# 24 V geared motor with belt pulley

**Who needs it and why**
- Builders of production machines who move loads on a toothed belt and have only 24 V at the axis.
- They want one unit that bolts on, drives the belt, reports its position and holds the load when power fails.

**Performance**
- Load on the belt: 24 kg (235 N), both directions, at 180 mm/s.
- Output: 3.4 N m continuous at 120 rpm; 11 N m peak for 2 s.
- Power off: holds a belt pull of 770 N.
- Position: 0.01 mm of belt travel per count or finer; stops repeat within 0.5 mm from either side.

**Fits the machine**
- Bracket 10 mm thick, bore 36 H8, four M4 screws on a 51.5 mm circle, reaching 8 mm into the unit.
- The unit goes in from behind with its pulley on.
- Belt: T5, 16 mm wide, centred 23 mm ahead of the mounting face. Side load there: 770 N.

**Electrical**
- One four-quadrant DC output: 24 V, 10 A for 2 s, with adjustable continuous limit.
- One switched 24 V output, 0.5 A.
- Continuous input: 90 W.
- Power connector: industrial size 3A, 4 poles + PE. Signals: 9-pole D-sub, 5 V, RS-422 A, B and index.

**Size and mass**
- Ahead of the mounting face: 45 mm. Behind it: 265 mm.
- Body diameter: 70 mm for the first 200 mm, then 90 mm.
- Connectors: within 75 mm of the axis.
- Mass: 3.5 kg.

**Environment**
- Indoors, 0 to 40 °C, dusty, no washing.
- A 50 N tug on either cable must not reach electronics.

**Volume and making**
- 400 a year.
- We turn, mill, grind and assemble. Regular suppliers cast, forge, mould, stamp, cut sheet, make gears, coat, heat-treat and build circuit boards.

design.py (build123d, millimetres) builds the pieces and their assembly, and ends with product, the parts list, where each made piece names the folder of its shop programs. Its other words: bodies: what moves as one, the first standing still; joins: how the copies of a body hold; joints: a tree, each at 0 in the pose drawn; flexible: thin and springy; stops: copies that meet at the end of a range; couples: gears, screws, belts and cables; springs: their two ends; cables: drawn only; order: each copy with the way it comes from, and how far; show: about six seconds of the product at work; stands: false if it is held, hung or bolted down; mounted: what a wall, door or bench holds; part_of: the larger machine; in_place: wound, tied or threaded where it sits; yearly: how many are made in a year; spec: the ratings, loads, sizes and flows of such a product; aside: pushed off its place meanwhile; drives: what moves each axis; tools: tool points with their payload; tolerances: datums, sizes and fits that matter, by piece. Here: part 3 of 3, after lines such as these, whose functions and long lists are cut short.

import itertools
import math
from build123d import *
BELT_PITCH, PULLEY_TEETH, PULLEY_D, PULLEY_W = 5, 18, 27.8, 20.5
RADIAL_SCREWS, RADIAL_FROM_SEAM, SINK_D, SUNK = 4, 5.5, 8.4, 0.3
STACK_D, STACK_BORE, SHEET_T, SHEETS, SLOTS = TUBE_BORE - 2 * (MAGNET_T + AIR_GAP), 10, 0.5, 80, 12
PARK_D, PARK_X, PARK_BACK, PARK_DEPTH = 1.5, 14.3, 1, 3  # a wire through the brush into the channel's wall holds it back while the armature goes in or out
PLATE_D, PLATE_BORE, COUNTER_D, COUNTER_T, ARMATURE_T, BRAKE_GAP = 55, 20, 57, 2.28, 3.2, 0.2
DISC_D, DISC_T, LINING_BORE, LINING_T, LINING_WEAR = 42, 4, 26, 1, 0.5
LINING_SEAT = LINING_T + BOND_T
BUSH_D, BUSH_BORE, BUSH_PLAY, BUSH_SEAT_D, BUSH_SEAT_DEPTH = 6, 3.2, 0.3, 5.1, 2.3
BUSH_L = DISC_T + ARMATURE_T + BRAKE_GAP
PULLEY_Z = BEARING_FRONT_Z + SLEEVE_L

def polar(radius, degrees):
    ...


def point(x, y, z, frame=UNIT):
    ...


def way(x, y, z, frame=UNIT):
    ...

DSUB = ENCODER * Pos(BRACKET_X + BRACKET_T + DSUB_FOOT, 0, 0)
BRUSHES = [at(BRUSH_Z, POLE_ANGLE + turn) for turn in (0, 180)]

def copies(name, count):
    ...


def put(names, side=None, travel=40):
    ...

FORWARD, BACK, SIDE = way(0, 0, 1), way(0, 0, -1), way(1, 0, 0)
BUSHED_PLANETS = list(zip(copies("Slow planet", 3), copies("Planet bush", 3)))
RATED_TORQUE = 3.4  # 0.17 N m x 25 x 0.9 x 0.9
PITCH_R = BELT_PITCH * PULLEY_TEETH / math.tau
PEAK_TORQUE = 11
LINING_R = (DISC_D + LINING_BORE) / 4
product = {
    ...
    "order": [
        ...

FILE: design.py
        {"group": "armature", "steps": [
            put("Motor shaft-1"), put("@stack", FORWARD, 120), put("Commutator-1", BACK, 80),
            put(copies("Slot liner", SLOTS), FORWARD, 60), {"put": ["Winding-1"], "in_place": "wound"}, put(copies("Slot wedge", SLOTS), FORWARD, 65),
            put(["Rotor bearing inner-1", "Rotor bearing outer-1"], FORWARD, 60), put(["Tail bearing inner-1", "Tail bearing outer-1"], BACK, 60)]},
        {"group": "stator", "steps": [put("Magnet tube-1"), put(copies("Magnet", 2), BACK, 80)]},
        *[{"group": f"brush {k}", "steps": [put(f"Brush-{k}"), put(f"Brush spring-{k}", way(1, 0, 0, place), 5)]} for k, place in enumerate(BRUSHES, 1)],
        {"group": "brush board", "steps": [put("Brush board-1"), put("Motor socket-1", BACK, 5)]},
        {"group": "adapter", "steps": [put("Adapter-1"), put("Shaft seal-1", BACK, 12)]},
        {"group": "output carrier", "steps": [put("Output carrier-1"), put(copies("Slow pin", 3), BACK, 10)]},
        {"group": "first carrier", "steps": [put("First carrier-1"), put("Slow sun-1", FORWARD, 8), put(copies("Fast pin", 3), BACK, 8)]},
        *[{"group": planet.lower(), "steps": [put(planet), put(bush, FORWARD, 14)]} for planet, bush in BUSHED_PLANETS],
        {"group": "gearbox", "steps": [
            put("Output flange-1"), put("Flange dowel-1", BACK, 10), put(["Output bearing outer-1", "Output bearing inner-1"], FORWARD, 28),
            put("Circlip-1", FORWARD, 20), put("@output carrier", BACK, 55), put("Inner spacer-1", FORWARD, 42),
            put(["Pulley bearing outer-1", "Pulley bearing inner-1"], FORWARD, 36), put("Gear barrel-1", BACK, 25),
            *[put(f"@{planet.lower()}", BACK) for planet, _ in BUSHED_PLANETS],
            put("Thrust washer-1", BACK, 25), put("@first carrier", BACK), put(copies("Fast planet", 3), BACK, 20), put("End washer-1", BACK, 12),
            put(copies("Barrel screw", 4), BACK, 46)]},
        {"group": "lined disc", "steps": [put("Friction disc-1"), put("Friction lining-1", FORWARD, 3), put("Friction lining-2", BACK, 3)]},
        {"group": "brake", "steps": [
            put("Brake body-1"), put("Shaft seal-2", FORWARD, 22), put("Brake coil-1", FORWARD, 28), put("Brake grommet-1", SIDE, 8),
            put(copies("Brake bush", 3), FORWARD, 18), put(copies("Brake spring", 3), FORWARD, 25), put("Brake armature-1", FORWARD, 16),
            put("@lined disc", FORWARD, 12), put("Counter plate-1", FORWARD, 8), put(copies("Counter screw", 3), FORWARD, 22)]},
        {"group": "encoder board", "steps": [put("Encoder board-1"), put(["Encoder sensor-1", "Encoder socket-1"], BACK, 5)]},
        {"group": "signal socket", "steps": [put("Socket bracket-1"), put(["D-sub socket-1", *copies("Nut block", 2)], way(1, 0, 0, DSUB), 5),
                                             put(copies("Socket screw", 2), way(-1, 0, 0, DSUB), 20)]},
        {"group": "cover", "steps": [put("End cover-1"), put("Cover O-ring-1", FORWARD, 6)]},
        {"group": "connector", "steps": [put("Connector housing-1"), put("Brake gland-1", BACK, 10)]},
        {"group": "pulley", "steps": [put("Pulley-1"), put("Pulley flange-1", FORWARD, 5)]},
        put("Rear shield-1"), put("Clocking pin-1", SIDE, 10), put("Wave washer-1", FORWARD, 12), put("Brush holder-1", FORWARD, 10),
        put("@brush 1", FORWARD, 10), put("@brush 2", FORWARD, 10), put("@brush board", FORWARD, 10), put(copies("Holder screw", 2), FORWARD, 25),
        {**put("@armature", FORWARD, 75), "aside": {name: [PARK_BACK * v for v in way(1, 0, 0, place)] for name, place in zip(copies("Brush", 2), BRUSHES)}},
        put("@stator", FORWARD, 150), put("Front shield-1", FORWARD, 60), put(copies("Tie screw", 2), BACK, 115),
        put("@adapter", FORWARD, 50), put(copies("Adapter screw", 4), FORWARD, 55), put("Fast sun-1", FORWARD, 12),
        put("@gearbox", FORWARD, 20), *[put(name, way(*polar(1, 360 * k / RADIAL_SCREWS), 0), 12) for k, name in enumerate(copies("Radial screw", RADIAL_SCREWS))],
        put("Brake hub-1", BACK, 55), put("Hub pin-1", SIDE, 16), put("@brake", BACK, 48), put(copies("Brake screw", 3), BACK),
        put("Encoder housing-1", BACK, 20), put(copies("Housing screw", 3), BACK, 20), put("@encoder board", BACK, 15), put(copies("Board screw", 3), BACK, 12),
        put("Code disc-1", BACK, 12), put("Disc screw-1", SIDE, 5), put("@signal socket", way(1, 0, 0, DSUB), 15), put(copies("Bracket screw", 2), BACK, 18),
        put("@cover", BACK, 12), put(copies("Cover screw", 4), BACK, 12),
        put("Motor plug-1", SIDE, 15), put("Saddle-1", SIDE, 12), put("Connector gasket-1", SIDE, 5), put("@connector", SIDE, 12), put(copies("Connector screw", 2), SIDE, 15),
        put("Pin insert-1", FORWARD, 30), put("Insert screw-1", SIDE, 5),
        put("Pulley sleeve-1", FORWARD, 28), put("Key-1", SIDE, 5), put("@pulley", FORWARD, 22), put("Retainer-1", FORWARD, 5), put("Pulley screw-1", FORWARD, 15),
        put(["Connector hood-1", "Socket insert-1", "Pressure screw-1"], FORWARD, 25), put("Locking lever-1", SIDE, 30),
        put(["D-sub hood-1", *copies("Jack screw", 2)], FORWARD, 10), {"put": ["Signal tag-1", "Power tag-1"], "in_place": "wound"},
    ],
    # The sizes that set the brake's air gap and the bond lines of its linings
    "tolerances": {
        "Brake bush": {"datums": [[(BUSH_D + BUSH_SEAT_D) / 4, 0, 0]], "features": [{"at": [(BUSH_D + BUSH_BORE) / 4, 0, BUSH_L], "place": 0.03}]},
        "Brake armature": {"datums": [[LINING_R, 0, 0]], "features": [{"at": [LINING_R, 0, ARMATURE_T], "place": 0.02}]},
        "Friction disc": {"datums": [[LINING_R, 0, LINING_SEAT]], "features": [{"at": [LINING_R, 0, DISC_T - LINING_SEAT], "place": 0.05}]},
    },
    "show": [{"move": {"brake release": BRAKE_GAP}, "seconds": 0.3}, {"move": {"output": 720}, "seconds": 2.5}, {"move": {"output": 540}, "seconds": 1},
             {"move": {"output": 0}, "seconds": 2}, {"move": {"brake release": 0}, "seconds": 0.3}],
    "spec": {
        "grams": 2900,
        "size": [279, None, None], "volts": 24, "watts": 90,
        "mates": [["Output flange-1", "PCD 51.5"]],
        "loads": [{"joint": "output", "newton_metres": RATED_TORQUE},
                  {"on": "Pulley-1", "newtons": round(1000 * PEAK_TORQUE / PITCH_R, -1), "way": [0, 0, -1], "at": point(0, 0, PULLEY_Z + PULLEY_W / 2)}],
    },
}
